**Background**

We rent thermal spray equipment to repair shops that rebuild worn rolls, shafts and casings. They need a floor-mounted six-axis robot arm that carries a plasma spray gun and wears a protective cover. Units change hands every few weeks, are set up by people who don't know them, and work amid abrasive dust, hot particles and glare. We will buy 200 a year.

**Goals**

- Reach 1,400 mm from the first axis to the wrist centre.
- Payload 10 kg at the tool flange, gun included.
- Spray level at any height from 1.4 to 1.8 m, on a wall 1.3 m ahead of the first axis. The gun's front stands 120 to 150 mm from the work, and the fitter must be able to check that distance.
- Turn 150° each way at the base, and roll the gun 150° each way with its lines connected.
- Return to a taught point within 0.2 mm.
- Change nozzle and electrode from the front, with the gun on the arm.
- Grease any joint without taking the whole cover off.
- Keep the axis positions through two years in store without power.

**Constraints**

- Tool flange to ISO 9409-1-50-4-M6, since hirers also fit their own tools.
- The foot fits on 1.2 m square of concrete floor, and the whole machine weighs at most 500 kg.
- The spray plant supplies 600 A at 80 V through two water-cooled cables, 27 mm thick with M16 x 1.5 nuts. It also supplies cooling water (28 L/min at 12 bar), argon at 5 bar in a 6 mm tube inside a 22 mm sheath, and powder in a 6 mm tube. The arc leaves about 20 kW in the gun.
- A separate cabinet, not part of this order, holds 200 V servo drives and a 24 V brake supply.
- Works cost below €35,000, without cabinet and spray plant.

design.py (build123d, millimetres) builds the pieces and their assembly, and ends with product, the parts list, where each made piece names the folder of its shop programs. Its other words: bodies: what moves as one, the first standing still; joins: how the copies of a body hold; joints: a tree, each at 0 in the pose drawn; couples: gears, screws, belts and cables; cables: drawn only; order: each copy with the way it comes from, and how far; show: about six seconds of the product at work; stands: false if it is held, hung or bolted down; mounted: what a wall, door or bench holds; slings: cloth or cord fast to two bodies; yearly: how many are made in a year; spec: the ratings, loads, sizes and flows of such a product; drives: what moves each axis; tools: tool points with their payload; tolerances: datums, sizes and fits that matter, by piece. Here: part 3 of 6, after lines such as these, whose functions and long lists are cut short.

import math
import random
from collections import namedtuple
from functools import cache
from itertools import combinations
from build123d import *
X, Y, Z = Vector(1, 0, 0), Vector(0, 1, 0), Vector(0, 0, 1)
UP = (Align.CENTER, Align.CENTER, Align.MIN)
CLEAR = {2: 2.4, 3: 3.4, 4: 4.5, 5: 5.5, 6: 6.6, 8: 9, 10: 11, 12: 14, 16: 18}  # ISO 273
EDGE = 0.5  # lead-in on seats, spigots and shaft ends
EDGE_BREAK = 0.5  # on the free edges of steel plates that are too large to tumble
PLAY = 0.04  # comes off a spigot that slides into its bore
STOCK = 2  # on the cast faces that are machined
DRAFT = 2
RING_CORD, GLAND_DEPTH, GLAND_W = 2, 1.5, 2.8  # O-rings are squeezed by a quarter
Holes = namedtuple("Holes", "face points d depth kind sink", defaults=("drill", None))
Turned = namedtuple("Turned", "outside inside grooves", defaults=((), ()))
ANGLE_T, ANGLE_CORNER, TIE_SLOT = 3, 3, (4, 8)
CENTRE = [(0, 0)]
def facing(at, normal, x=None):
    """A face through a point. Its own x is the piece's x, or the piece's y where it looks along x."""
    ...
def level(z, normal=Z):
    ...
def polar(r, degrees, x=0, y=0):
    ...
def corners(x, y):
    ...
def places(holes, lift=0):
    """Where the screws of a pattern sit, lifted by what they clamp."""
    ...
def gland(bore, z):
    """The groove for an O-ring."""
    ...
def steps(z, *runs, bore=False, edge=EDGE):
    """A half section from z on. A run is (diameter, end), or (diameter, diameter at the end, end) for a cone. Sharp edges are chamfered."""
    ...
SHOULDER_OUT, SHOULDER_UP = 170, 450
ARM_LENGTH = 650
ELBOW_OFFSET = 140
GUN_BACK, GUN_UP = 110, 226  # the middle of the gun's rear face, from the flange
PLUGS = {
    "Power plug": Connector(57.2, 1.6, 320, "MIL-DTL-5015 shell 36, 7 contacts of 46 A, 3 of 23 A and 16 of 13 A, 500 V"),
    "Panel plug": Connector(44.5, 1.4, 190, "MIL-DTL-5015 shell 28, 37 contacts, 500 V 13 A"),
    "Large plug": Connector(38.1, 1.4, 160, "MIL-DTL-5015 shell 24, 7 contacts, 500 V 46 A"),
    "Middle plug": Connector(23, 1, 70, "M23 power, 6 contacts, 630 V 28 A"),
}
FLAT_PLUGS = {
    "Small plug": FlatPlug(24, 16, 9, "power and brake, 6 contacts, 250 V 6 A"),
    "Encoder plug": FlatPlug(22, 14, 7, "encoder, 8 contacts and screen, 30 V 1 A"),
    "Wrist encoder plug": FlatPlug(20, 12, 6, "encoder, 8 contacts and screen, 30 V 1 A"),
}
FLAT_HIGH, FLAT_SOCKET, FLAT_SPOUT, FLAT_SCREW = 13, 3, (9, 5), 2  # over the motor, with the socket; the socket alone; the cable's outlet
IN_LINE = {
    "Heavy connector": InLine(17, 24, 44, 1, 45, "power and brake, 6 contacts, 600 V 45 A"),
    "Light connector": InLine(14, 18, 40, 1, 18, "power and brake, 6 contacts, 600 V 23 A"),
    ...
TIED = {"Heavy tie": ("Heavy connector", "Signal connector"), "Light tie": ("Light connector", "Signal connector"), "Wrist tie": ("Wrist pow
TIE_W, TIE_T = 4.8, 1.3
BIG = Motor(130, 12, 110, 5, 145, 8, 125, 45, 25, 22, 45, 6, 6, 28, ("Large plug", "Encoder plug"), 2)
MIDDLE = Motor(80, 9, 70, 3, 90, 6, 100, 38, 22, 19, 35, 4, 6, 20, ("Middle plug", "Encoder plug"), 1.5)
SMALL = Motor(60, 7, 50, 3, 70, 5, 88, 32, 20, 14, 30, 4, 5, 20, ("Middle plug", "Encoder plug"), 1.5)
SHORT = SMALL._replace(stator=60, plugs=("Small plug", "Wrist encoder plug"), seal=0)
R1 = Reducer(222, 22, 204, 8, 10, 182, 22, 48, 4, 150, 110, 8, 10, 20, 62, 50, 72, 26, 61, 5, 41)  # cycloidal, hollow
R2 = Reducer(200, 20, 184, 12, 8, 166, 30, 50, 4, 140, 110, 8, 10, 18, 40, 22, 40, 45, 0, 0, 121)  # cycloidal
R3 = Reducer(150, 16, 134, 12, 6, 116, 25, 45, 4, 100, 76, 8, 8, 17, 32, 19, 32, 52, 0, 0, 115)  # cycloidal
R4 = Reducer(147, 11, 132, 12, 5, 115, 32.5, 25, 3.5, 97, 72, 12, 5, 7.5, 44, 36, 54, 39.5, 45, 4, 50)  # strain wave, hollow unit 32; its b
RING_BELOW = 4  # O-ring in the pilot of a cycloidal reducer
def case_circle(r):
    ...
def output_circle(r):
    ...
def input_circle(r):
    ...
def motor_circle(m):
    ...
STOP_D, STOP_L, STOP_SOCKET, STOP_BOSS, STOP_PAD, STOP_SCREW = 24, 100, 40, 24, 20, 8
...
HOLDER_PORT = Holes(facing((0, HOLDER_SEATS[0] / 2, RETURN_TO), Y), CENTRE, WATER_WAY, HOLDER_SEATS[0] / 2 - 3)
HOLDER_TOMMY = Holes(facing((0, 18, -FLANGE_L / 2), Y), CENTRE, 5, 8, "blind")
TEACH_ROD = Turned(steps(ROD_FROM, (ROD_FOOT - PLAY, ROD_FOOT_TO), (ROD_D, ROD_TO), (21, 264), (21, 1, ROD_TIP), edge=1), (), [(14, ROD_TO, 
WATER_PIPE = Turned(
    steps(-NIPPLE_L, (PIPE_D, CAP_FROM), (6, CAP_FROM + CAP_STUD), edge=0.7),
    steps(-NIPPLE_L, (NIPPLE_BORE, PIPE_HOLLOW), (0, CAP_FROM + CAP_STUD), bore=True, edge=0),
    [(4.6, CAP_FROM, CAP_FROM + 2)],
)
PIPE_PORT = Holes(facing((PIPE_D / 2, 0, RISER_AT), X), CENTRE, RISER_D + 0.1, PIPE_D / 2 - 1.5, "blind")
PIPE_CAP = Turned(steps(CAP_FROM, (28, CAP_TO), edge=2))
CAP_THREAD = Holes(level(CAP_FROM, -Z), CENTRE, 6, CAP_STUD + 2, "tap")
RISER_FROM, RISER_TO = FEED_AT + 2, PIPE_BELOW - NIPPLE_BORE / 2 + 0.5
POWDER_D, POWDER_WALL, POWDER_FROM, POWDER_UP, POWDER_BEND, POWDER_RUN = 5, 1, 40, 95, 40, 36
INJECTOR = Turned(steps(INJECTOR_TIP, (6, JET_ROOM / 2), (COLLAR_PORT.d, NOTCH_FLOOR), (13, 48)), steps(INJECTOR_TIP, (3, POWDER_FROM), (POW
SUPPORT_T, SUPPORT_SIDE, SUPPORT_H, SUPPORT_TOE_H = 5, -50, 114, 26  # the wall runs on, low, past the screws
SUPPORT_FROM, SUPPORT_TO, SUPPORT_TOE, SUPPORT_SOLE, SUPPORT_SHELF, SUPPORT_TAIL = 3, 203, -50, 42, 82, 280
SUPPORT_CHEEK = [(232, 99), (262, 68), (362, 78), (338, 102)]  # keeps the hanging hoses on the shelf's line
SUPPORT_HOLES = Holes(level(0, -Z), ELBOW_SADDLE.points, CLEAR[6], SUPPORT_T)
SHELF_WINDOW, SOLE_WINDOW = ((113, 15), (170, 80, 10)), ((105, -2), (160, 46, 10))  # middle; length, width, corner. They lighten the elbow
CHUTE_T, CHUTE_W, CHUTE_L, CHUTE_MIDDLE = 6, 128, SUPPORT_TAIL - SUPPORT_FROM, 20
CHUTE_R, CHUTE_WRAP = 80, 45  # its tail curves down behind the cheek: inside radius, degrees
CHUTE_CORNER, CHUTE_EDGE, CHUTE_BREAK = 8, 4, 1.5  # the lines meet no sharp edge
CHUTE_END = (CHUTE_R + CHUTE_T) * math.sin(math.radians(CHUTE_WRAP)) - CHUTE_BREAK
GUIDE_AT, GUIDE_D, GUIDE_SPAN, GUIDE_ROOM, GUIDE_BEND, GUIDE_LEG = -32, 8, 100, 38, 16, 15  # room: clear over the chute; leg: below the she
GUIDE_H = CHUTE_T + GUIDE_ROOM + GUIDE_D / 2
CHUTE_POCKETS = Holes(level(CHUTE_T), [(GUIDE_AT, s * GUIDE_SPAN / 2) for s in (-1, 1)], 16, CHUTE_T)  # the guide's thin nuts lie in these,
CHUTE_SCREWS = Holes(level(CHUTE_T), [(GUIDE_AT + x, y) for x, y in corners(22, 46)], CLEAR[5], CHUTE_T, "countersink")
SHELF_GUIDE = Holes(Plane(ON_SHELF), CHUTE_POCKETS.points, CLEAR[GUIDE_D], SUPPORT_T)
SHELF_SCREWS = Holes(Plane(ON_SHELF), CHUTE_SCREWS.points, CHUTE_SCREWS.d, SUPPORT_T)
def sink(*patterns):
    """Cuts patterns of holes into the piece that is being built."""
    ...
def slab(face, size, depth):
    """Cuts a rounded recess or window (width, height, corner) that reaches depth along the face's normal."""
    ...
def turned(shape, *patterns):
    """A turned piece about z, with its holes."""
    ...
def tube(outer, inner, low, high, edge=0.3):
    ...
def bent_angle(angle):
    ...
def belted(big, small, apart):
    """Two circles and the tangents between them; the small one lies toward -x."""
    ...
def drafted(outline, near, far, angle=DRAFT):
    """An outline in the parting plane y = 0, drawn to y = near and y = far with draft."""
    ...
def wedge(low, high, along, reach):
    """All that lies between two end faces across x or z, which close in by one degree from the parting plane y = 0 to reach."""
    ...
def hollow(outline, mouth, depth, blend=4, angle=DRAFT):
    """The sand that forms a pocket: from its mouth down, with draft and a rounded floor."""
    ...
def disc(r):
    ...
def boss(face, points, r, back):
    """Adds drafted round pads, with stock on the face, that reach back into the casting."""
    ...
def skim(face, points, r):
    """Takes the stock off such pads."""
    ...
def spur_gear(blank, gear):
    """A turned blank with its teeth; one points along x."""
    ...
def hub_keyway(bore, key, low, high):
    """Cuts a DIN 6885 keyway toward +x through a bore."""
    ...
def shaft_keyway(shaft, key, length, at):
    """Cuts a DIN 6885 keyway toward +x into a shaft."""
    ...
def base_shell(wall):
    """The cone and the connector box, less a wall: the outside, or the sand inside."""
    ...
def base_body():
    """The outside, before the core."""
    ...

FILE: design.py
def make_base():
    with BuildPart() as base:
        add(base_body())
        add(base_shell(BASE_WALL), mode=Mode.SUBTRACT)
        for face in (level(0, -Z), level(BASE_H), PANEL_FACE):
            split(bisect_by=face, keep=Keep.BOTTOM)
        slab(PANEL_FACE, WINDOW, -BOX_END - 8)
        slab(BATTERY_FACE, BATTERY_WINDOW, -BOX_END - 8)
        sink(BASE_BOLTS, BASE_DOWEL, BASE_PILOT, BASE_GLAND, BASE_SEAL, BASE_THROAT, BASE_SCREWS, BASE_TOOLING, BASE_GAUGE, BASE_PANEL, BASE_BATTERY, BASE_LEGS)
        with BuildSketch(FOOT_SLOT_AT):
            SlotOverall(*FOOT_SLOT)
        extrude(amount=-BASE_DOWEL.depth, mode=Mode.SUBTRACT)
    return base.part


def make_connector_plate():
    with BuildPart() as plate:
        with BuildSketch():
            RectangleRounded(*PANEL)
        extrude(amount=PANEL_T)
        sink(PANEL_HOLES, *PANEL_SOCKETS, *PANEL_THREADS, PANEL_EARTH, PANEL_TRAY)
    return plate.part


def make_harness_tray():
    return bent_angle(TRAY)


def make_skirt_hoop():
    return tube(2 * HOOP_R, 2 * (HOOP_R - HOOP_T), 0, HOOP_H, 0)


def make_hoop_leg():
    return bent_angle(LEG)


def make_battery_lid():
    with BuildPart() as lid:
        with BuildSketch():
            RectangleRounded(*BATTERY_LID)
        extrude(amount=PANEL_T)
        sink(BATTERY_HOLES, BATTERY_POSTS)
    return lid.part


def make_battery_board():
    with BuildPart() as board:
        with BuildSketch():
            Rectangle(*BOARD)
        extrude(amount=BOARD_T)
        sink(BOARD_HOLES, BOARD_PEGS)
    return board.part


def make_stop_dog():
    return turned(STOP_DOG, DOG_THREAD)


# ================================================================ turret


def is_corner(sketch, vertex):
    """Whether two edges of a sketch meet at an angle there."""
    ways = [edge % end for edge in sketch.edges() for end in (0, 1) if (edge @ end - Vector(vertex)).length < 1e-4]
    return abs(ways[0].dot(ways[1])) < 0.999


def ears(holes, r):
    """The ears of a ring round such holes, seen from the side: (x, z)."""
    with BuildSketch() as lobes:
        for place in places(holes):
            out = place.position - holes.face.origin
            with Locations(Pos(place.position.X, place.position.Z) * Rot(0, 0, math.degrees(math.atan2(out.Z, out.X))) * Pos(-20, 0)):
                SlotCenterToCenter(40, 2 * r)
    return lobes.sketch


def motor_pad(motor):
    """The radius of the pad under a motor."""
    return motor.pcd / 2 + 1.8 * motor.screw


def joint_ring(outline, inner, outer, stops, gauge, reducer, motor):
    """Adds the upright ring of axis 2 or 3: its pads for reducer, dogs and motor, the gauge pin's ear, and the reducer's pocket."""
    seat = inner.origin.Y
    add(drafted(outline, MOTOR_FACE + PAD, seat - PAD))
    add(drafted(ears(gauge, GAUGE_EAR), -gauge.depth / 2, gauge.depth / 2))
    boss(inner, CENTRE, reducer.od / 2 + 1, PAD + 1)
    boss(inner, stops.points, STOP_PAD, PAD + 1)
    boss(outer, CENTRE, motor_pad(motor), PAD + 1)
    add(hollow(disc(reducer.body / 2 - STOCK), inner.offset(STOCK), seat + STOCK - POCKET_FLOOR, 3, 1.5), mode=Mode.SUBTRACT)


def skim_ring(inner, outer, stops, reducer, motor):
    skim(inner, CENTRE, reducer.od / 2 + 1)
    skim(inner, stops.points, STOP_PAD)
    skim(outer, CENTRE, motor_pad(motor))


def turret_core():
    """The gear chamber, the print below it, and a lobe for the pinion's room, which takes the heart out of the tongue."""
    with BuildPart() as core:
        with Locations((0, 0, TURRET_LOW - 60)):
            Cylinder(CHAMBER_R, CHAMBER_TOP - TURRET_LOW + 60, align=UP)
        fillet(core.edges().group_by(Axis.Z)[-1], 3)
        with Locations(MOTOR_1_POCKET.face.offset(STOCK - MOTOR_1_POCKET.depth)):
            lobe = Cylinder(MOTOR_1_POCKET.d / 2 - STOCK, PINION_CORE_H, align=UP, mode=Mode.PRIVATE)
        add(lobe.fillet(3, lobe.edges().filter_by(GeomType.CIRCLE)))
    return core.part


@cache
def cast_turret():
    with BuildSketch() as upright:
        with Locations((-SHOULDER_OUT, SHOULDER_UP)):
            Circle(SHOULDER_R)
        Polygon((NECK_FRONT, TURRET_LOW - STOCK - 2), (NECK_BACK - 35, TURRET_LOW - STOCK - 2), (NECK_BACK - 35, NECK_KNEE + 6), (NECK_BACK, NECK_KNEE + 6), (NECK_BACK, SHOULDER_UP), polar(SHOULDER_R - 4, 205, -SHOULDER_OUT, SHOULDER_UP), (NECK_FRONT, NECK_KNEE), align=None)
        add(ears(SHOULDER_STOPS, STOP_BOSS))
        fillet(upright.vertices().filter_by(lambda v: v.Y > NECK_KNEE + 10 and is_corner(upright, v)), 2.5)
    with BuildSketch() as cheek:
        with Locations((NECK_FRONT, TURRET_LOW - STOCK - 2)):
            Rectangle(-NECK_FRONT - TURRET_R + 10, NECK_KNEE - TURRET_LOW + STOCK, align=Align.MIN)
    with BuildSketch() as ear:
        with Locations((GAUGE_1_AT + GAUGE_EAR, TURRET_LOW + GAUGE_1_T)):
            Rectangle(2 * GAUGE_EAR + 4, GAUGE_1_T + STOCK + 1, align=Align.MAX)
    with BuildSketch() as relief:
        with Locations(((NECK_FRONT + NECK_BACK) / 2, -RELIEF_UP)):
            RectangleRounded(*RELIEF)
    with BuildPart() as turret:
        with BuildSketch(level(TURRET_LOW - 10)) as deck:
            Circle(TURRET_R)
            Polygon((-TONGUE_HALF - 5, 0), (-TONGUE_HALF, -TONGUE_END), (TONGUE_HALF, -TONGUE_END), (TONGUE_HALF + 5, 0), align=None)
            fillet(deck.vertices().filter_by_position(Axis.Y, -TONGUE_END - 1, -10), TONGUE_CORNER)
        extrude(amount=TURRET_TOP - TURRET_LOW + 20)
        add(wedge(TURRET_LOW - STOCK, TURRET_TOP + STOCK, Z, TONGUE_END + 1), mode=Mode.INTERSECT)
        joint_ring(upright.sketch, SHOULDER_IN, SHOULDER_OUTER, SHOULDER_STOPS, SHOULDER_GAUGE, R2, BIG)
        add(drafted(cheek.sketch, DOG_CHEEK, -DOG_CHEEK))
        add(drafted(ear.sketch, -GAUGE_EAR, GAUGE_EAR))
        add(hollow(relief.sketch, facing((0, AXIS_2_SEAT, 0), Y), AXIS_2_SEAT - POCKET_FLOOR), mode=Mode.SUBTRACT)
        add(turret_core(), mode=Mode.SUBTRACT)
    return turret.part

def make_turret():
    with BuildPart() as turret:
        add(cast_turret())
        split(bisect_by=level(TURRET_LOW))
        skim_ring(SHOULDER_IN, SHOULDER_OUTER, SHOULDER_STOPS, R2, BIG)
        slab(MOTOR_1_FACE, MOTOR_1_SEAT, 8)
        slab(facing((*DECK_AT, TURRET_TOP), Z), DECK, 8)
        sink(TURRET_PILOT, TURRET_CASE, TURRET_STOP, TURRET_STOP_SCREW, TURRET_GAUGE, TURRET_TOOLING, TURRET_TUBE, TURRET_TUBE_SCREWS, TURRET_GUARD, TURRET_GREASE, MOTOR_1_PILOT, MOTOR_1_POCKET, MOTOR_1_SCREWS)
        sink(SHOULDER_PILOT, SHOULDER_CASE, SHOULDER_STOPS, SHOULDER_STOP_SCREWS, SHOULDER_GAUGE, MOTOR_2_PILOT, MOTOR_2_THROAT, MOTOR_2_SCREWS, SHOULDER_GREASE)
    return turret.part


def make_centre_gear():
    with BuildPart() as gear:
        add(spur_gear(GEAR_1_BLANK, GEAR_1))
        sink(GEAR_1_HOLES)
    return gear.part


def make_axis_1_pinion():
    with BuildPart() as pinion:
        add(spur_gear(PINION_1_BLANK, PINION_1))
        hub_keyway(BIG.shaft, BIG.key, 0, PINION_1_L)
    return pinion.part


def make_axis_1_cable_tube():
    return turned(TUBE_1, TUBE_1_HOLES)


def make_axis_1_liner():
    return turned(LINER_1)


def make_cable_guard():
    with BuildPart() as guard:
        with BuildSketch(Plane.YZ) as section:
            Polygon((-GUARD_TOE, 0), (GUARD_HEEL, 0), (GUARD_HEEL, GUARD_H), (GUARD_HEEL - GUARD_T, GUARD_H), (GUARD_HEEL - GUARD_T, GUARD_T), (-GUARD_TOE, GUARD_T), align=None)
            for corner, r in (((GUARD_HEEL, 0), 2 * GUARD_T), ((GUARD_HEEL - GUARD_T, GUARD_T), GUARD_T)):
                fillet(section.vertices().sort_by_distance(corner)[0], r)
        extrude(amount=GUARD_W / 2, both=True)
        fillet(guard.edges().filter_by(Axis.Y).group_by(Axis.Z)[-1], GUARD_CORNER)
        sink(Holes(level(GUARD_T), GUARD_SCREWS, CLEAR[6], GUARD_T), GUARD_CLIP)
    return guard.part


# ================================================================ lower arm


def arm_outline(inset=0):
    """Seen from the side: a hub at each end, and hollow flanks that are tangent to both."""
    hub, head, waist = ARM_HUB - inset, ARM_HEAD - inset, ARM_WAIST + inset
    low = Vector(WAIST_X, WAIST_Z).normalized() * hub
    high = Vector(0, ARM_LENGTH) + Vector(WAIST_X, WAIST_Z - ARM_LENGTH).normalized() * head
    with BuildSketch() as outline:
        with BuildLine():
            ThreePointArc((-low.X, low.Y), (0, -hub), low)
            ThreePointArc(high, (0, ARM_LENGTH + head), (-high.X, high.Y))
            for s in (1, -1):
                ThreePointArc((s * low.X, low.Y), (s * (WAIST_X - waist), WAIST_Z), (s * high.X, high.Y))
        make_face()
    return outline.sketch


ARM_PARTING = facing((0, ARM_RIM + STOCK, 0), Y, -X)


@cache
def arm_core():
    """The hollow of the box, with a rib under each lug and a print through each window."""
    with BuildPart() as sand:
        add(hollow(arm_outline(ARM_WALL), facing((0, ARM_ROOF, 0), Y, -X), ARM_ROOF - ARM_FLOOR, 3, 1.5))
        fillet(sand.faces().sort_by(Axis.Y)[-1].edges(), 3)
        with Locations(*[(0, ARM_FLOOR, z) for _, z in ARM_LUGS]):
            Box(2 * ARM_HUB, 2 * (ARM_RIBS - ARM_FLOOR), ARM_RIB, mode=Mode.SUBTRACT)
        for z, d in ARM_WINDOWS:
            with Locations(facing((0, ARM_ROOF, z), Y)):
                Cylinder(d / 2, 45, align=UP)
    return sand.part


@cache
def arm_body():
    """The outside, before the core."""
    with BuildPart() as arm:
        add(hollow(arm_outline(), ARM_PARTING, ARM_RIM + STOCK - ARM_FACE, 9, 1.5))
        for z, r in ARM_PADS:
            boss(ARM_OUTER, [(0, z)], r, ARM_FLOOR - ARM_PAD - 2)
        boss(facing((0, LUG_TIP + STOCK, 0), -Y), ARM_LUGS, LUG_R, ARM_RIM - LUG_TIP)
    return arm.part


def make_lower_arm():
    with BuildPart() as arm:
        add(arm_body())
        add(arm_core(), mode=Mode.SUBTRACT)
        for z, r in ARM_PADS:
            skim(ARM_OUTER, [(0, z)], r)
        sink(ARM_PILOT_2, ARM_PILOT_3, ARM_GAUGES, ARM_SCREWS_2, ARM_SCREWS_3, ARM_TOOLING, *ARM_COVER_SEATS, *ARM_COVERS, ARM_CLIP)
    return arm.part


def window_cover(window, grommet=True):
    with BuildPart() as cover:
        with BuildSketch():
            Circle(window / 2 + ARM_COVER_LAP)
            if grommet:
                Circle(GROMMET_HOLE / 2, mode=Mode.SUBTRACT)
            with Locations(*cover_circle(window)):
                Circle(CLEAR[5] / 2, mode=Mode.SUBTRACT)
        extrude(amount=ARM_COVER_T)
    return cover.part


def make_arm_cover():
    return window_cover(ARM_WINDOWS[0][1])


def make_arm_head_cover():
    return window_cover(ARM_WINDOWS[1][1])


def make_hatch_cover():
    return window_cover(ARM_HATCH[1], grommet=False)


# ================================================================ elbow


def elbow_core():
    """The seat of axis 4's reducer and the room for its gears, with a print at each end."""
    with BuildPart() as core:
        with Locations(AXIS_4_FACE.offset(BARREL_FRONT - ROOM_FRONT)):
            Cylinder(R4.body / 2 - STOCK, ROOM_FRONT - BARREL_FRONT + 35, align=UP)
        with BuildSketch(LID_FACE.offset(ROOM_FRONT - BARREL_BACK - 0.5)):
            add(belted(GEAR_ROOM, PINION_ROOM, MOTOR_4_AT))
        extrude(amount=BARREL_BACK - ROOM_FRONT + 30)
    return core.part


@cache
def cast_elbow_housing():
    with BuildSketch() as upright:
        Circle(ELBOW_R)
        Polygon((BARREL_FRONT - STOCK - 1, 0), (BARREL_BACK + STOCK + 1, 0), (BARREL_BACK + STOCK + 1, ELBOW_OFFSET - 30), (BARREL_FRONT - STOCK - 1, ELBOW_OFFSET - 30), align=None)
        add(ears(ELBOW_STOPS, STOP_BOSS))
        fillet([v for v in upright.vertices() if abs(math.hypot(v.X, v.Y) - ELBOW_R) < 0.1 and v.X != ELBOW_R], 3)
    with BuildSketch() as saddle:
        with Locations(((BARREL_FRONT + BARREL_BACK) / 2, SADDLE + STOCK - 11)):
            RectangleRounded(BARREL_BACK - BARREL_FRONT - 2, 24, 4)
    with BuildPart() as lobe:
        with BuildSketch(LID_FACE.offset(10)):
            add(belted(BARREL_BACK_R - 2, LOBE_R, MOTOR_4_AT))
        extrude(amount=LOBE_FRONT - BARREL_BACK - 20)
        add(wedge(LOBE_FRONT, BARREL_BACK + STOCK, X, MOTOR_4_AT + LOBE_R + 1), mode=Mode.INTERSECT)
    with BuildPart() as housing:
        with Locations(LID_FACE.offset(BARREL_FRONT - BARREL_BACK - 10)):
            Cone(BARREL_R + 3, BARREL_BACK_R - 3, BARREL_BACK - BARREL_FRONT + 20, align=UP)
        add(wedge(BARREL_FRONT - STOCK, BARREL_BACK + STOCK, X, MOTOR_4_AT + LOBE_R + 1), mode=Mode.INTERSECT)
        add(lobe.part)
        add(drafted(saddle.sketch, -SADDLE_WIDE / 2, SADDLE_WIDE / 2))
        joint_ring(upright.sketch, ELBOW_IN, ELBOW_OUTER, ELBOW_STOPS, ELBOW_GAUGE, R3, MIDDLE)
        add(elbow_core(), mode=Mode.SUBTRACT)
    return housing.part


def make_elbow_housing():
    with BuildPart() as housing:
        add(cast_elbow_housing())
        split(bisect_by=level(SADDLE), keep=Keep.BOTTOM)
        skim_ring(ELBOW_IN, ELBOW_OUTER, ELBOW_STOPS, R3, MIDDLE)
        skim(AXIS_4_FACE, CENTRE, HUB_D / 2)
        with BuildSketch(LID_FACE):
            add(belted(BARREL_BACK_R + 1, LOBE_R + 2, MOTOR_4_AT))
        extrude(amount=STOCK + 4, mode=Mode.SUBTRACT)
        sink(ELBOW_PILOT, ELBOW_CASE, ELBOW_STOPS, ELBOW_STOP_SCREWS, ELBOW_GAUGE, MOTOR_3_PILOT, MOTOR_3_THROAT, MOTOR_3_SCREWS, ELBOW_GREASE)
        sink(AXIS_4_PILOT, AXIS_4_CASE, AXIS_4_GAUGE, ELBOW_LID, ELBOW_DOWEL, ELBOW_SADDLE)
        with BuildSketch(DOWEL_SLOT_AT):
            SlotOverall(*DOWEL_SLOT)
        extrude(amount=-ELBOW_DOWEL.depth, mode=Mode.SUBTRACT)
        chamfer(housing.edges(Select.LAST).group_by(Axis.X)[-1], EDGE)
    return housing.part


def make_gear_lid():
    with BuildPart() as lid:
        extrude(belted(BARREL_BACK_R, LID_LOBE, MOTOR_4_AT), LID_T, dir=Z)
        sink(LID_HOLES, LID_PINS, LID_GREASE, LID_PILOT, LID_TUBE, LID_TUBE_SCREWS, LID_MOTOR, LID_RACK)
    return lid.part


def make_harness_plate():
    return bent_angle(RACK)


def make_axis_4_gear():
    with BuildPart() as gear:
        add(spur_gear(GEAR_4_BLANK, GEAR_4))
        sink(GEAR_4_HOLES)
    return gear.part


def make_axis_4_pinion():
    with BuildPart() as pinion:
        add(spur_gear(PINION_4_BLANK, PINION_4))
        hub_keyway(SMALL.shaft, SMALL.key, 0, PINION_4_L)
        sink(PINION_4_SCREW)
    return pinion.part


def make_axis_4_cable_tube():
    return turned(TUBE_4, TUBE_4_HOLES)


# ================================================================ forearm


def make_forearm_hub():
    return turned(FOREARM_HUB, HUB_SCREWS, HUB_THREADS, HUB_GAUGE, HUB_RELIEF)


def fork_outline(inset=0, back=FORK_BACK, bosses=False):
    """Seen from the side: round about axis 5, straight to the back. With bosses, it is the belt's pocket."""
    r = FORK_R - inset
    with BuildSketch() as outline:
        Circle(r)
        Rectangle(back - inset, 2 * r, align=(Align.MIN, Align.CENTER))
        fillet(outline.vertices().group_by(Axis.X)[-1], 24 - inset)
        if bosses:
            with Locations(*SIDE_SCREWS):
                Circle(FORK_BOSS, mode=Mode.SUBTRACT)
            fillet([v for v in outline.vertices() if min(math.dist((v.X, v.Y), p) for p in SIDE_SCREWS) < FORK_BOSS + 0.1], 6)
    return outline.sketch


RIM_INSET = round((FORK_WIDE + STOCK) * math.tan(math.radians(FORK_DRAFT)))  # what the draft takes off the outline


def neck(wall):
    """From the oval behind the motors to the round tube, less a wall."""
    with BuildPart() as body:
        for x, wide, high in ((FORK_BACK - 14 - wall, LEDGE - wall, FORK_R - 3 - wall), (NECK_FROM, NECK_R - wall, NECK_R - wall)):
            with BuildSketch(facing((x, 0, 0), X)):
                Ellipse(wide, high)
        loft()
        with Locations(facing((NECK_FROM, 0, 0), X)):
            Cylinder(NECK_R - wall, FOREARM_END - NECK_FROM + (45 if wall else -2), align=UP)
    return body.part


@cache
def forearm_cores():
    """The gap of the fork; and the motors' room with the neck, held at the end and through both windows."""
    with BuildSketch() as gap:
        with Locations((FORK_ROOT, 0)):
            RectangleRounded(FORK_ROOT + FORK_R + 30, 2 * FORK_R + 60, 10, align=(Align.MAX, Align.CENTER))
    with BuildPart() as fork:
        add(drafted(gap.sketch, -FORK_GAP, FORK_GAP))
        fillet(fork.edges().filter_by(lambda e: abs(e.center().Y) > FORK_GAP - 0.1), 5)
    with BuildSketch() as window:
        with Locations((LEDGE_AT, 0)):
            RectangleRounded(MOTOR_WINDOW[0] + 6, MOTOR_WINDOW[1] + 6, MOTOR_WINDOW[2] + 3)
    with BuildPart() as room:
        with Locations((FORK_ROOT + FORK_WALL, 0, 0)):
            Box(FORK_BACK - FORK_ROOT - 2 * FORK_WALL - 4, 2 * (LEDGE - FORK_WALL), 2 * (FORK_R - FORK_WALL - 1), align=(Align.MIN, Align.CENTER, Align.CENTER))
        fillet(room.edges().filter_by(Axis.Y), 14)
        fillet(room.edges().filter_by(lambda e: abs(e.center().Y) > LEDGE - FORK_WALL - 0.1), 4)
        add(neck(NECK_R - NECK_BORE))
        with Locations((CLIP_PAD_AT, -CLIP_PAD, 0)):
            Box(2 * BAND_W, LEDGE, 2 * FORK_R, align=(Align.CENTER, Align.MAX, Align.CENTER), mode=Mode.SUBTRACT)
        add(drafted(window.sketch, -FORK_WIDE + 6, FORK_WIDE - 6))
    return fork.part, room.part


@cache
def forearm_body():
    """The outside with its belt pockets, before the cores."""
    with BuildPart() as root:
        with Locations(facing((FOREARM_END - ROOT_T - 10, 0, 0), X)):
            Cylinder(HUB_D / 2, ROOT_T + 20, align=UP)
        add(wedge(FOREARM_END - ROOT_T - STOCK, FOREARM_END + STOCK, X, HUB_D / 2 + 1), mode=Mode.INTERSECT)
    with BuildPart() as pocket:
        mouth, outline = facing((0, FORK_WIDE + STOCK, 0), Y), fork_outline(RIM_INSET + FORK_WALL - 1, bosses=True)
        add(hollow(outline, mouth, FORK_WIDE - CHEEK, 3, 1.1))
        with BuildSketch(facing((0, CHEEK, 0), Y)):
            with Locations((FORK_ROOT + 1, 0)):
                Rectangle(FORK_BACK, 3 * FORK_R, align=(Align.MIN, Align.CENTER))
        extrude(amount=LEDGE + STOCK - CHEEK, taper=DRAFT, mode=Mode.SUBTRACT)
    with BuildPart() as body:
        add(drafted(fork_outline(), -FORK_WIDE - STOCK, FORK_WIDE + STOCK, FORK_DRAFT))
        add(neck(0))
        add(root.part)
        add([pocket.part, pocket.part.mirror(Plane.XZ)], mode=Mode.SUBTRACT)
    return body.part


def make_forearm():
    with BuildPart() as forearm:
        add(forearm_body())
        add(forearm_cores(), mode=Mode.SUBTRACT)
        split(bisect_by=FOREARM_PILOT.face, keep=Keep.BOTTOM)
        with Locations(facing((FOREARM_END - ROOT_T, 0, 0), -X)):
            add(tube(HUB_D + 10, 2 * ROOT_RELIEF[0], 0, ROOT_RELIEF[1], 0), mode=Mode.SUBTRACT)
        for side in (-1, 1):
            split(bisect_by=facing((0, side * FORK_WIDE, 0), Y * side), keep=Keep.BOTTOM)
            slab(facing((LEDGE_AT, side * LEDGE, 0), Y * side), LEDGE_SEAT, STOCK + 2)
        sink(*fork_holes(-1), *fork_holes(1), *FOREARM_TOOLING, FOREARM_PILOT, FOREARM_SCREWS, FOREARM_GAUGE, FORK_GAUGE, FOREARM_CLIP, FOREARM_ACCESS)
    return forearm.part


def make_side_cover():
    with BuildPart() as cover:
        extrude(fork_outline(RIM_INSET), SIDE_T, dir=Z)
        sink(Holes(level(SIDE_T), SIDE_SCREWS, CLEAR[4], SIDE_T))
    return cover.part


def make_side_gasket():
    with BuildPart() as gasket:
        with BuildSketch():
            add(fork_outline(RIM_INSET))
            add(fork_outline(RIM_INSET + FORK_WALL - 1, bosses=True), mode=Mode.SUBTRACT)
        extrude(amount=GASKET_T)
        sink(Holes(level(GASKET_T), SIDE_SCREWS, CLEAR[4], GASKET_T))
    return gasket.part


def make_motor_slide():
    with BuildPart() as slide:
        with BuildSketch():
            RectangleRounded(*SLIDE)
            with Locations(*SLIDE_SLOTS):
                SlotCenterToCenter(SLIDE_TRAVEL, CLEAR[5], mode=Mode.SUBTRACT)
        extrude(amount=SLIDE_T)
        sink(SLIDE_PILOT, SLIDE_MOTOR)
    return slide.part


def belt_grooves(low):
    """Cuts the grooves for an HTD 5M belt."""
    with BuildSketch(level(low)) as grooves:
        with PolarLocations(PULLEY_R - BELT_LAND - GROOVE_DEPTH, PULLEY_TEETH, 180 / PULLEY_TEETH):
            SlotOverall(GROOVE_W + 1, GROOVE_W, align=(Align.MIN, Align.CENTER))
    return extrude(grooves.sketch, PULLEY_FACE, mode=Mode.SUBTRACT)


def make_axis_5_pulley():
    with BuildPart() as pulley:
        add(turned(PULLEY_5_BLANK, PULLEY_5_HOLES))
        belt_grooves(PULLEY_5_L - PULLEY_FACE)
    return pulley.part


# ================================================================ wrist


def wrist_outline():
    """Seen along axis 5: the drum, and flanks that rise from it to the nose."""
    corner = Vector(NOSE_BACK, NOSE[1] / 2)
    x, z = polar(WRIST_R, FLANK_TURN)
    with BuildSketch() as outline:
        with BuildLine():
            ThreePointArc((x, -z), (WRIST_R, 0), (x, z))
            Polyline((x, z), corner, (NOSE_FRONT, corner.Y), (NOSE_FRONT, -corner.Y), (corner.X, -corner.Y), (x, -z))
        make_face()
    return outline.sketch

def make_wrist_body():
    with BuildPart() as body:
        extrude(Plane.XZ * wrist_outline(), WRIST_HALF, both=True)
        with BuildSketch(WRIST_MOUTH.face):
            Rectangle(2 * NOSE[0], 2 * NOSE[1])
            RectangleRounded(*NOSE, mode=Mode.SUBTRACT)
        extrude(amount=NOSE_FRONT - NOSE_BACK, mode=Mode.SUBTRACT)
        with BuildSketch(WRIST_MOUTH.face.offset(-NOSE_LIP)):
            Rectangle(2 * NOSE[0], 2 * NOSE[1])
            RectangleRounded(*NOSE_WAIST, mode=Mode.SUBTRACT)
        extrude(amount=-NOSE_GROOVE_W, mode=Mode.SUBTRACT)
        sink(WRIST_MOUTH, AXIS_6_PILOT, WRIST_THROAT, AXIS_6_CASE, WRIST_ROOM, WRIST_TRUNNION, WRIST_PILOT, WRIST_EYE, WRIST_SCREWS, WRIST_SIDE_GAUGE, WRIST_NOSE_GAUGE, *WRIST_GREASE)
    return body.part


def make_trunnion():
    return turned(TRUNNION, TRUNNION_HOLES)


def make_bearing_cap():
    return turned(BEARING_CAP, CAP_HOLES, CAP_GAUGE)


def make_cross_shaft():
    with BuildPart() as shaft:
        add(turned(CROSS_SHAFT))
        shaft_keyway(BEVEL_BORE, BEVEL_KEY, BEVEL_KEY_L, BEVEL_KEY_AT)
        shaft_keyway(SHORT.shaft, SHORT.key, SHAFT_KEY_L, SHAFT_KEY_AT)
    return shaft.part


def make_bevel_stub():
    with BuildPart() as stub:
        add(turned(BEVEL_STUB, STUB_HOLES))
        shaft_keyway(BEVEL_BORE, BEVEL_KEY, BEVEL_KEY_L, BEVEL_KEY_AT)
    return stub.part


def make_tool_flange():
    return turned(TOOL_FLANGE, FLANGE_SCREWS, FLANGE_THREADS, FLANGE_PIN)


# ================================================================ adapter, bracket and gun


def make_tool_adapter():
    return turned(ADAPTER, ADAPTER_HOLES, ADAPTER_PIN)


def meet(p, along, q, across):
    """Where the line through p at one angle crosses the line through q at another."""
    (ax, ay), (bx, by) = polar(1, along), polar(1, across)
    return polar(((q[0] - p[0]) * by - (q[1] - p[1]) * bx) / (ax * by - ay * bx), along, *p)


def bracket_outline():
    """A dog-leg: the shank leaves the adapter, the leg rises to the gun."""
    leg, shank, tip = 90 + STEM_LEAN, 180 - SHANK_RISE, polar(BRACKET_L, 90 + STEM_LEAN, *KNEE)
    ends = [(-ADAPTER_T, SHANK_END + s * SHANK_W / 2 / math.cos(math.radians(SHANK_RISE))) for s in (1, -1)]
    tips = [polar(s * BRACKET_W / 2, STEM_LEAN, *tip) for s in (1, -1)]
    inner, outer = (meet(end, shank, top, leg) for end, top in zip(ends, tips))
    heel = (-ADAPTER_T, SHANK_HEEL)
    with BuildSketch() as outline:
        Polygon(ends[0], inner, tips[0], tips[1], outer, meet(heel, 225, ends[1], shank), heel, align=None)
        for corner, r in ((inner, 7), (outer, 40), (tips[0], 16), (tips[1], 16)):
            fillet(outline.vertices().sort_by_distance(corner)[0], r)
    return outline.sketch


def make_bracket():
    with BuildPart() as bracket:
        extrude(bracket_outline(), BRACKET_T, dir=Z)
        sink(BRACKET_HOLES, BRACKET_PINS, EARTH_SCREW)
    return bracket.part


def gun_plate_outline():
    """A tee: the head lies under the gun, the stem behind the bracket's leg."""
    low = HEAD_TOP - HEAD_H
    feet = [polar(s * STEM_W / 2, STEM_LEAN, *polar(12, 90 + STEM_LEAN, *KNEE)) for s in (1, -1)]
    necks = [meet(foot, 90 + STEM_LEAN, (0, low), 0) for foot in feet]
    with BuildSketch() as outline:
        Polygon(feet[0], necks[0], (HEAD_BACK, low), (HEAD_BACK, HEAD_TOP), (HEAD_FRONT, HEAD_TOP), (HEAD_FRONT, low), necks[1], feet[1], align=None)
        for corner in (*necks, *feet):
            fillet(outline.vertices().sort_by_distance(corner)[0], STEM_BLEND)
    return outline.sketch


def make_gun_plate():
    with BuildPart() as plate:
        extrude(gun_plate_outline(), HEAD_W / 2, both=True)
        for way in (Z, -Z):
            with Locations(way * (STEM_T + HEAD_W) / 2 + Vector(KNEE[0], HEAD_TOP - HEAD_H)):
                Box(GUN_UP, GUN_UP, HEAD_W, align=(Align.CENTER, Align.MAX, Align.CENTER), mode=Mode.SUBTRACT)
        slab(PLATE_SLOT, RISER_SLOT, -PLATE_SLOT_DEPTH)
        sink(PLATE_BOLTS, PLATE_PIN, PLATE_PIPE, PLATE_SCREWS, PLATE_CLAMP, PLATE_STUDS)
        with BuildSketch(PIN_SLOT_AT):
            SlotOverall(*DOWEL_SLOT)
        extrude(amount=-STEM_T, mode=Mode.SUBTRACT)
    return plate.part


def make_gun_body():
    with BuildPart() as body:
        add(turned(GUN_BODY))
        split(bisect_by=BODY_UNDER.face, keep=Keep.BOTTOM)
        slab(BODY_SLOT, RISER_SLOT, -BODY_SLOT_DEPTH)
        sink(BODY_FRONT, BODY_UNDER, BODY_RETURN, *BODY_PORTS, BODY_INSERT, BODY_GAS)
    return body.part


def make_water_plug():
    return tube(RETURN_D - 0.1, 0, -PLUG_L, 0, 0)


def make_collar():
    with BuildPart() as collar:
        add(turned(COLLAR, COLLAR_HOLES, COLLAR_PORT, COLLAR_SET))
        with Locations(COLLAR_PORT.face):
            Box(COLLAR_D, NOTCH_W, COLLAR_D, align=UP, mode=Mode.SUBTRACT)
    return collar.part


def make_water_sleeve():
    return turned(WATER_SLEEVE, SLEEVE_IN, SLEEVE_FEED, SLEEVE_OUT)


def make_nozzle():
    return turned(NOZZLE)


def make_gas_ring():
    return turned(GAS_RING, *GAS_HOLES)


def make_electrode():
    return turned(ELECTRODE, ELECTRODE_PINS)


def make_electrode_holder():
    return turned(HOLDER, HOLDER_PORT, HOLDER_TOMMY)


def make_quill():
    return tube(QUILL_D, QUILL_D - 2 * QUILL_WALL, QUILL_FROM, QUILL_TO, 0)


def make_teaching_rod():
    return turned(TEACH_ROD)


def make_water_pipe():
    with BuildPart() as pipe:
        add(turned(WATER_PIPE, PIPE_PORT))
        with Locations(*[facing(way * FLATS / 2 + Z * FLATS_AT, way, Z) for way in (X, -X)]):
            Box(FLATS_L, PIPE_D, PIPE_D, align=UP, mode=Mode.SUBTRACT)
    return pipe.part


def make_pipe_cap():
    return turned(PIPE_CAP, CAP_THREAD)


def make_water_riser():
    return tube(RISER_D, RISER_D - 2 * RISER_WALL, RISER_FROM, RISER_TO, 0)


def make_powder_injector():
    return turned(INJECTOR)


def make_powder_pipe():
    with BuildPart() as pipe:
        with BuildLine(Plane.XZ) as path:
            FilletPolyline((POWDER_FROM, POWDER_AT), (POWDER_UP, POWDER_AT), (POWDER_UP, POWDER_AT - POWDER_BEND - POWDER_RUN), radius=POWDER_BEND)
        with BuildSketch(facing((POWDER_FROM, 0, POWDER_AT), X)):
            Circle(POWDER_D / 2)
            Circle(POWDER_D / 2 - POWDER_WALL, mode=Mode.SUBTRACT)
        sweep(path=path.line)
    return pipe.part


def support_wall():
    """The upright side, between the two bends: (x, height)."""
    bend = 2 * SUPPORT_T
    with BuildSketch() as wall:
        Polygon((SUPPORT_FROM, SUPPORT_TOE_H), (SUPPORT_TOE, SUPPORT_TOE_H), (SUPPORT_TOE, bend), (SUPPORT_TO, bend), (SUPPORT_TO, SUPPORT_CHEEK[0][1]), *SUPPORT_CHEEK, (SUPPORT_TAIL, SUPPORT_CHEEK[-1][1]), (SUPPORT_TAIL, SUPPORT_H - bend), (SUPPORT_FROM, SUPPORT_H - bend), align=None)
        fillet(wall.vertices().sort_by_distance((SUPPORT_FROM, SUPPORT_TOE_H))[0], bend)
    return wall.sketch


def support_flange(shelf):
    """The sole that is screwed down, or the shelf that carries the chute: (x, y)."""
    root = SUPPORT_SIDE + 2 * SUPPORT_T
    with BuildSketch() as flange:
        if shelf:
            Polygon((SUPPORT_FROM, root), (SUPPORT_TAIL, root), (SUPPORT_TAIL, SUPPORT_SHELF), (SUPPORT_FROM, SUPPORT_SHELF), align=None)
        else:
            Polygon((SUPPORT_TOE, root), (SUPPORT_TO, root), (SUPPORT_TO, SUPPORT_SOLE), (SUPPORT_TOE, SUPPORT_SOLE), align=None)
        fillet(flange.vertices().group_by(Axis.Y)[-1], 5)
        middle, size = SHELF_WINDOW if shelf else SOLE_WINDOW
        with Locations(middle):
            RectangleRounded(*size, mode=Mode.SUBTRACT)
    return flange.sketch


def make_hose_support():
    bend = 2 * SUPPORT_T
    with BuildPart() as support:
        extrude(Plane.XZ.offset(-SUPPORT_SIDE) * support_wall(), SUPPORT_T, dir=Y)
        extrude(support_flange(False), SUPPORT_T, dir=Z)
        extrude(level(SUPPORT_H) * support_flange(True), SUPPORT_T, dir=-Z)
        for z, start, end, quarter in ((bend, SUPPORT_TOE, SUPPORT_TO, Align.MAX), (SUPPORT_H - bend, SUPPORT_FROM, SUPPORT_TAIL, Align.MIN)):
            with BuildSketch(facing((start, SUPPORT_SIDE + bend, z), X)):
                Circle(bend)
                Circle(SUPPORT_T, mode=Mode.SUBTRACT)
                Rectangle(bend, bend, align=(Align.MAX, quarter), mode=Mode.INTERSECT)
            extrude(amount=end - start)
        bend_lines = support.faces().filter_by(GeomType.CYLINDER).edges().filter_by(Axis.X)
        chamfer([edge for edge in support.edges() if edge not in bend_lines and abs(edge.length - SUPPORT_T) > 0.01], EDGE_BREAK)
        sink(SUPPORT_HOLES, SHELF_GUIDE, SHELF_SCREWS)
    return support.part


def chute_outline(tail):
    """The chute seen from above, with its tail run out straight to a length."""
    with BuildSketch() as outline:
        with Locations((-CHUTE_L, 0)):
            Rectangle(CHUTE_L + tail, CHUTE_W, align=(Align.MIN, Align.CENTER))
        fillet(outline.vertices().group_by(Axis.X)[0], CHUTE_CORNER)
    return outline.sketch


def make_hose_chute():
    with BuildPart() as rounded:
        extrude(level(CHUTE_T) * chute_outline(CHUTE_END), CHUTE_R, dir=-Z)
        fillet(rounded.edges().group_by(Axis.Z)[-1].sort_by(Axis.X)[:-1], CHUTE_EDGE)
    with BuildPart() as chute:
        with BuildSketch(Plane.YZ) as section:
            Rectangle(CHUTE_W, CHUTE_T, align=(Align.CENTER, Align.MIN))
        revolve(axis=Axis((0, 0, -CHUTE_R), Y), revolution_arc=CHUTE_WRAP)
        extrude(section.sketch, CHUTE_L, dir=-X)
        add(rounded.part, mode=Mode.INTERSECT)
        sink(CHUTE_POCKETS, CHUTE_SCREWS)
    return chute.part


def make_hose_guide():
    """A bow of smooth rod, threaded at both ends; two nuts clamp each leg to the shelf."""
    half = GUIDE_SPAN / 2
    with BuildPart() as guide:
        with BuildLine(Plane.YZ):
            FilletPolyline((-half, -GUIDE_LEG), (-half, GUIDE_H), (half, GUIDE_H), (half, -GUIDE_LEG), radius=GUIDE_BEND)
        with BuildSketch(facing((0, -half, -GUIDE_LEG), Z)):
            Circle(GUIDE_D / 2)
        sweep()
    return guide.part


# ================================================================ standard parts

CAP_HEAD = {2: (3.8, 1.5), 3: (5.5, 2.5), 4: (7, 3), 5: (8.5, 4), 6: (10, 5), 8: (13, 6), 10: (16, 8), 16: (24, 14)}  # ISO 4762: head, key
BUTTON_HEAD = {4: (7.6, 2.2, 2.5), 5: (9.5, 2.75, 3), 6: (10.5, 3.3, 4)}  # ISO 7380: head, height, key
HEXAGON = {5: (8, 4.7), 6: (10, 5.2), 8: (13, 6.8), 12: (18, 7.5), 16: (24, 14.8)}  # ISO 4032 nuts and the ISO 4017 head: across flats, height
THIN_NUT, LOCK_COLLAR = 4, (7.5, 6.2)  # ISO 4035 M8: height; ISO 7040 M5: its collar's diameter and top
WASHER = {3: (7, 3.2, 0.5), 6: (12, 6.4, 1.6), 12: (24, 13, 2.5), 16: (30, 17, 3)}  # ISO 7089
COPPER_RING = (10, 6.2, 1)  # DIN 7603
ANCHOR_H, LUG_T, LUG_END = 46, 0.8, 21.5


def hexagon(flats, low, high, mode=Mode.ADD):
    with BuildSketch(level(low)) as section:
        RegularPolygon(flats / 2, 6, major_radius=False)
    extrude(section.sketch, high - low, mode=mode)


@cache
def make_screw(standard, d, length):
    with BuildPart() as screw:
        with Locations((0, 0, -length)):
            Cylinder(d / 2, length, align=UP)
        if standard == "ISO4762":
            Cylinder(CAP_HEAD[d][0] / 2, d, align=UP)
            chamfer(screw.edges().group_by(Axis.Z)[-1], d / 10)
            hexagon(CAP_HEAD[d][1], d / 2, d, Mode.SUBTRACT)
        elif standard == "ISO7380":
            head, high, key = BUTTON_HEAD[d]
            Cylinder(head / 2, high, align=UP)
            fillet(screw.edges().group_by(Axis.Z)[-1], 0.8 * high)
            hexagon(key, 0.4 * high, high, Mode.SUBTRACT)
        elif standard == "ISO10642":
            with Locations((0, 0, -SUNK_HEAD[1])):
                Cone(d / 2, SUNK_HEAD[0] / 2, SUNK_HEAD[1], align=UP)
            hexagon(3, -2, 0, Mode.SUBTRACT)
        elif standard == "ISO4017":
            hexagon(HEXAGON[d][0], 0, HEXAGON[d][1])
        else:
            hexagon(d / 2, -0.4 * length, 0, Mode.SUBTRACT)
    return screw.part


@cache
def make_nut(d, high=None):
    with BuildPart() as nut:
        hexagon(HEXAGON[d][0], 0, high or HEXAGON[d][1])
        Hole(d / 2)
    return nut.part


@cache
def make_lock_nut(d):
    with BuildPart() as nut:
        hexagon(HEXAGON[d][0], 0, HEXAGON[d][1])
        Cylinder(LOCK_COLLAR[0] / 2, LOCK_COLLAR[1], align=UP)
        Hole(d / 2)
    return nut.part


@cache
def make_ring(outer, inner, length):
    """A washer, a pin or a bearing's ring."""
    return tube(outer, inner, 0, length, min(length / 10, 0.3))


@cache
def make_o_ring(bore, cord):
    with BuildPart() as ring:
        Torus((bore + cord) / 2, cord / 2)
    return ring.part


@cache
def make_key(width, length):
    with BuildPart() as key:
        with BuildSketch():
            SlotOverall(length, width)
        extrude(amount=width)
    return key.part


def make_shaft_seal(shaft, bore, width):
    r, room = shaft / 2, (bore - shaft) / 2
    case = [(0.93, 0), (1, 0.1), (1, 0.9), (0.93, 1), (0.76, 1), (0.72, 0.28)]
    lip = [(0.3, 0.28), (0.25, 0.42), (0.36, 0.8), (0.3, 0.95), (0.23, 0.95), (0, 0.72), (0.2, 0.28), (0.22, 0)]
    with BuildPart() as seal:
        with BuildSketch(Plane.XZ):
            Polygon(*[(r + a * room, b * width) for a, b in case], *[(r + a * width, b * width) for a, b in lip], align=None)
        revolve(axis=Axis.Z)
    return seal.part


def make_circlip():
    with BuildPart() as clip:
        with BuildSketch():
            with Locations((0, -0.5)):
                Circle(CLIP[0] / 2 + 1.7)
            with Locations((0, -CLIP[0] / 2 - 1.3)):
                RectangleRounded(10, 4.4, 1.5)
                Rectangle(3.3, 6, mode=Mode.SUBTRACT)
            Circle(CLIP[0] / 2, mode=Mode.SUBTRACT)
        extrude(amount=CLIP[1])
    return clip.part


@cache
def make_grease_nipple():
    with BuildPart() as nipple:
        add(turned(Turned(steps(-5.5, (6, 0), (4.5, 6), (4.5, 6.5, 7.5), (6.5, 3.5, 10.5), edge=0))))
        hexagon(7, 0, 3)
    return nipple.part


@cache
def make_grommet():
    rim = GROMMET_HOLE + 2 * GROMMET_LIP
    return turned(Turned(steps(-2, (rim, 0), (GROMMET_HOLE, ARM_COVER_T), (rim, ARM_COVER_T + 2), edge=0), steps(-2, (GROMMET_BORE, ARM_COVER_T + 2), bore=True, edge=1)))


def clip_centre(count):
    """The middle of the bundle in a P-clip, whose screw stands on the origin; the cables run along y."""
    r = BUNDLES[count][0] / 2 + BAND_LINER + BAND_T
    return Vector(-r - BAND_ROOM, 0, r)


@cache
def make_clip(count):
    centre = clip_centre(count)
    with BuildPart() as clip:
        with BuildSketch(Plane.XZ):
            with Locations((centre.X, 0)):
                Rectangle(BAND_LEG - centre.X, 2 * BAND_T, align=Align.MIN)
            with Locations((centre.X, centre.Z)):
                Circle(centre.Z)
                Circle(BUNDLES[count][1] / 2, mode=Mode.SUBTRACT)
        extrude(amount=BAND_W / 2, both=True)
        sink(Holes(level(2 * BAND_T), CENTRE, 5.3, 2 * BAND_T))
    return clip.part


@cache
def make_buffer():
    return tube(BUFFER[0], BUFFER[1] - 0.6, 0, BUFFER[2], 1)


def make_v_ring():
    """As it is before it is fitted; the gear's face lies on z = 0."""
    r = V_RING_GRIP * TUBE_4_D / 2
    with BuildPart() as ring:
        with BuildSketch(Plane.XZ):
            Polygon((r, V_RING_W), (r, 1.8), (r + 4, -V_RING_LIP), (r + 4.6, -V_RING_LIP), (r + 4.6, 0.2), (r + 2, 2.2), (r + 4.6, 2.8), (r + 4.6, V_RING_W), align=None)
        revolve(axis=Axis.Z)
    return ring.part


def make_sunk_washer():
    return turned(Turned(steps(0, SUNK_WASHER, edge=0.3)), Holes(level(SUNK_WASHER[1]), CENTRE, CLEAR[5], SUNK_WASHER[1], "countersink"))


@cache
def make_blanking_plug(hole):
    return turned(Turned(steps(-8, (hole - 0.5, hole + 0.6, -6), (hole + 0.6, 0), (hole + 4, 2), edge=0)))


def make_earth_lug():
    with BuildPart() as lug:
        with BuildSketch():
            Circle(WASHER[6][0] / 2)
            Rectangle(12, 3.4, align=(Align.MIN, Align.CENTER))
            Circle(WASHER[6][1] / 2, mode=Mode.SUBTRACT)
        extrude(amount=LUG_T)
        with Locations(facing((LUG_END, 0, 2), -X)):
            Cylinder(2.45, 10.5, align=UP)
    return lug.part


@cache
def make_standoff():
    with BuildPart() as post:
        hexagon(5.5, 0, BOARD_GAP)
        Hole(1.5)
    return post.part


# ================================================================ motors and reducers


def motor_plug_seats(m):
    """The power socket on the stator, and the signal socket on the encoder's cap."""
    wide = PLUGS[m.plugs[0]].d if m.plugs[0] in PLUGS else FLAT_PLUGS[m.plugs[0]].wide
    return [facing((m.side / 2 - 1, 0, z), X, Y).location for z in (-m.flange - m.stator + wide / 2 + 4, -m.flange - m.stator - m.brake - m.encoder / 2)]


def motor_body(m, low, high):
    """Adds a length of the eight-sided frame."""
    with BuildSketch(level(low)) as frame:
        RegularPolygon(m.side / 2 - 1, 8, major_radius=False, rotation=22.5)
        fillet(frame.vertices(), m.side / 8)
    extrude(frame.sketch, high - low)


def plug_reach(size):
    """The length of a socket's threaded barrel."""
    return min(size / 2, 16)

def plug_screws(name):
    """The two sunk screws of a flat plug, across its corners."""
    c, head = FLAT_PLUGS[name], CAP_HEAD[FLAT_SCREW][0] + 0.6
    return Holes(level(FLAT_HIGH - FLAT_SCREW), corners(c.length / 2 - 3, c.wide / 2 - 3)[::2], CLEAR[FLAT_SCREW], FLAT_HIGH, "drill", (head, FLAT_SCREW))


def socket_threads(m, k):
    return Holes(Plane(motor_plug_seats(m)[k] * Pos(0, 0, FLAT_SOCKET)), plug_screws(m.plugs[k]).points, FLAT_SCREW, 5.5, "tap")


def motor_socket(m, k):
    """Adds a threaded barrel, or the pad and contact block of a flat socket."""
    name = m.plugs[k]
    with Locations(motor_plug_seats(m)[k] * Pos(0, 0, -2)):
        if name in PLUGS:
            Cylinder(PLUGS[name].d / 2, plug_reach(PLUGS[name].d) + 2, align=UP)
        else:
            c = FLAT_PLUGS[name]
            Box(c.length, c.wide, FLAT_SOCKET + 2, align=UP)
            Box(c.length - 12, c.wide - 4, 2 * FLAT_SOCKET + 2, align=UP)
    if name in FLAT_PLUGS:
        sink(socket_threads(m, k))


def face_ring(m):
    """The O-ring round a motor's pilot: bore, cord."""
    return m.pilot + 2, m.seal


@cache
def make_stator(m):
    back = -m.flange - m.stator
    with BuildPart() as stator:
        with BuildSketch():
            RectangleRounded(m.side, m.side, m.side / 12)
        extrude(amount=-m.flange)
        motor_body(m, back, -m.flange)
        add(tube(m.pilot - PLAY, 0, -1, m.pilot_h, EDGE))
        motor_socket(m, 0)
        sink(Holes(level(0), motor_circle(m), CLEAR[m.screw], m.flange), Holes(level(m.pilot_h), CENTRE, m.shaft + 3.1, m.pilot_h - back))
        add(tube(m.side / 2 + 1, 0, back + 8, -m.flange - 6), mode=Mode.SUBTRACT)
        if m.seal:
            add(tube(face_ring(m)[0] + 2.7 * m.seal, face_ring(m)[0], -0.75 * m.seal, 1, 0), mode=Mode.SUBTRACT)
    return stator.part


def motor_key(m):
    return m.shaft, m.key, m.key_l, m.shaft_l - 3 - m.key_l / 2


def shaft_end_thread(m):
    return Holes(level(m.shaft_l), CENTRE, 8 if m is BIG else 5, 16 if m is BIG else 10)


@cache
def make_rotor(m):
    back = -m.flange - m.stator
    with BuildPart() as rotor:
        add(turned(Turned(steps(back - m.brake - 4, (m.shaft + 3, back + 9), (m.side / 2, -m.flange - 7), (m.shaft + 3, m.collar), (m.shaft - PLAY / 2, m.shaft_l))), shaft_end_thread(m)))
        shaft_keyway(*motor_key(m))
    return rotor.part


@cache
def make_brake(m):
    front = -m.flange - m.stator
    with BuildPart() as brake:
        motor_body(m, front - m.brake, front)
        chamfer(brake.faces().filter_by(Plane.XY).edges(), 0.6)
        sink(Holes(level(front), CENTRE, m.shaft + 3.1, m.brake))
    return brake.part


@cache
def make_encoder(m):
    front = -m.flange - m.stator - m.brake
    with BuildPart() as encoder:
        motor_body(m, front - m.encoder, front)
        fillet(encoder.edges().group_by(Axis.Z)[0], 2)
        motor_socket(m, 1)
        sink(Holes(level(front), CENTRE, m.shaft + 4, 5))
    return encoder.part


def plug_spout(name):
    """Where the cable leaves a plug."""
    if name in FLAT_PLUGS:
        return Vector(FLAT_PLUGS[name].length / 2 + FLAT_SPOUT[1], 0, (FLAT_HIGH + FLAT_SOCKET) / 2)
    return Vector(PLUGS[name].d + 6, 0, 0.55 * PLUGS[name].d)


@cache
def make_angled_plug(name):
    size = PLUGS[name].d
    with BuildPart() as plug:
        add(tube(size + 4, 0, 1, 0.92 * size, 0.6))
        with Locations(facing(plug_spout(name), -X)):
            Cylinder(0.22 * size + 1.2, plug_spout(name).X, align=UP)
        Cylinder(size / 2, plug_reach(size), align=UP, mode=Mode.SUBTRACT)
    return plug.part


@cache
def make_flat_plug(name):
    c = FLAT_PLUGS[name]
    with BuildPart() as plug:
        with BuildSketch(level(FLAT_SOCKET)):
            RectangleRounded(c.length, c.wide, 2)
        extrude(amount=FLAT_HIGH - FLAT_SOCKET)
        with Locations(facing(plug_spout(name), -X)):
            Cylinder(FLAT_SPOUT[0] / 2, FLAT_SPOUT[1] + 1, align=UP)
        Box(c.length - 11.9, c.wide - 3.9, 2 * FLAT_SOCKET + 0.2, align=UP, mode=Mode.SUBTRACT)
        sink(plug_screws(name))
    return plug.part


def in_line_section(name, less=0):
    c = IN_LINE[name]
    with BuildSketch() as section:
        Circle(c.corner - less) if 2 * c.corner == c.high else RectangleRounded(c.wide - 2 * less, c.high - 2 * less, c.corner)
    return section.sketch


@cache
def make_in_line(name):
    """Both halves, mated; the cables run along z. They part at the groove."""
    half, parting = IN_LINE[name].length / 2, TIE_W
    with BuildPart() as pair:
        extrude(in_line_section(name, 1), half, both=True)
        for start, end in ((3 - half, parting), (parting + 1, half - 3)):
            extrude(Pos(0, 0, start) * in_line_section(name), end - start, dir=Z)
    return pair.part


def stacked(tie):
    """The four connectors in a tie, each as (0 for power or 1 for the encoder, 0 or 1 for the motor, name, place); their shelf lies under y = 0."""
    low, high = (IN_LINE[name] for name in TIED[tie])
    return [(k, m, TIED[tie][k], Pos((m - 0.5) * c.wide, k * low.high + c.high / 2)) for k, c in enumerate((low, high)) for m in (0, 1)]


@cache
def make_connector_tie(tie):
    low, high = (IN_LINE[name] for name in TIED[tie])
    with BuildSketch() as bundle:
        with Locations((0, -ANGLE_T)):
            Rectangle(2 * low.wide, ANGLE_T + low.corner, align=(Align.CENTER, Align.MIN))
            RectangleRounded(2 * low.wide, ANGLE_T + low.high, low.corner, align=(Align.CENTER, Align.MIN))
        with Locations((0, low.high + high.high)):
            RectangleRounded(2 * high.wide, high.high + high.corner, high.corner, align=(Align.CENTER, Align.MAX))
    with BuildPart() as band:
        with BuildSketch():
            add(offset(bundle.sketch, TIE_T, mode=Mode.PRIVATE))
            with Locations((0, -ANGLE_T)):
                Rectangle(7, 5.6, align=(Align.CENTER, Align.MAX))
            add(bundle.sketch, mode=Mode.SUBTRACT)
        extrude(amount=TIE_W / 2, both=True)
    return band.part


def make_socket(s):
    size = PLUGS[s.plug].d
    with BuildPart() as socket:
        with BuildSketch():
            RectangleRounded(s.flange, s.flange, 4)
        extrude(amount=3)
        add(turned(Turned(steps(-SOCKET_BACK, (s.back, 1), (size, 5 + plug_reach(size)), edge=0.3))))
        sink(Holes(level(3), corners(s.centres / 2, s.centres / 2), CLEAR[s.screw], 3))
    return socket.part


def pilot_ring(r):
    """The O-ring in a cycloidal reducer's pilot: bore, cord."""
    return r.body - 2 * GLAND_DEPTH, RING_CORD


def input_head(r):
    """Where the thick end of a reducer's input stops."""
    return max(-r.depth - 0.4, -r.in_z + 2 * r.in_screw + 1) if r is R1 else -r.depth - 0.4


def output_threads(r):
    return Holes(level(r.out_z), output_circle(r), r.out_screw, r.out_depth)


def input_threads(r):
    return Holes(level(-r.in_z, -Z), input_circle(r), r.in_screw, 9 if r is R1 else 1.5 * r.in_screw)


def make_reducer_case(r):
    top = r.out_z - r.proud
    outside = steps(-r.depth, (r.body - PLAY, 0), (r.od, r.flange), (r.body - PLAY, top), edge=0.8)
    inside = steps(-r.depth, *[(r.in_d + 0.2, input_head(r) + 0.4)] * (r is R1), (r.shaft + 0.1, 2), (r.out_d + 0.1, top), bore=True, edge=0)
    groove = [gland(pilot_ring(r)[0], -RING_BELOW)] * (r in (R1, R2, R3))
    return turned(Turned(outside, inside, groove), Holes(level(r.flange), case_circle(r), CLEAR[r.screw], r.flange))
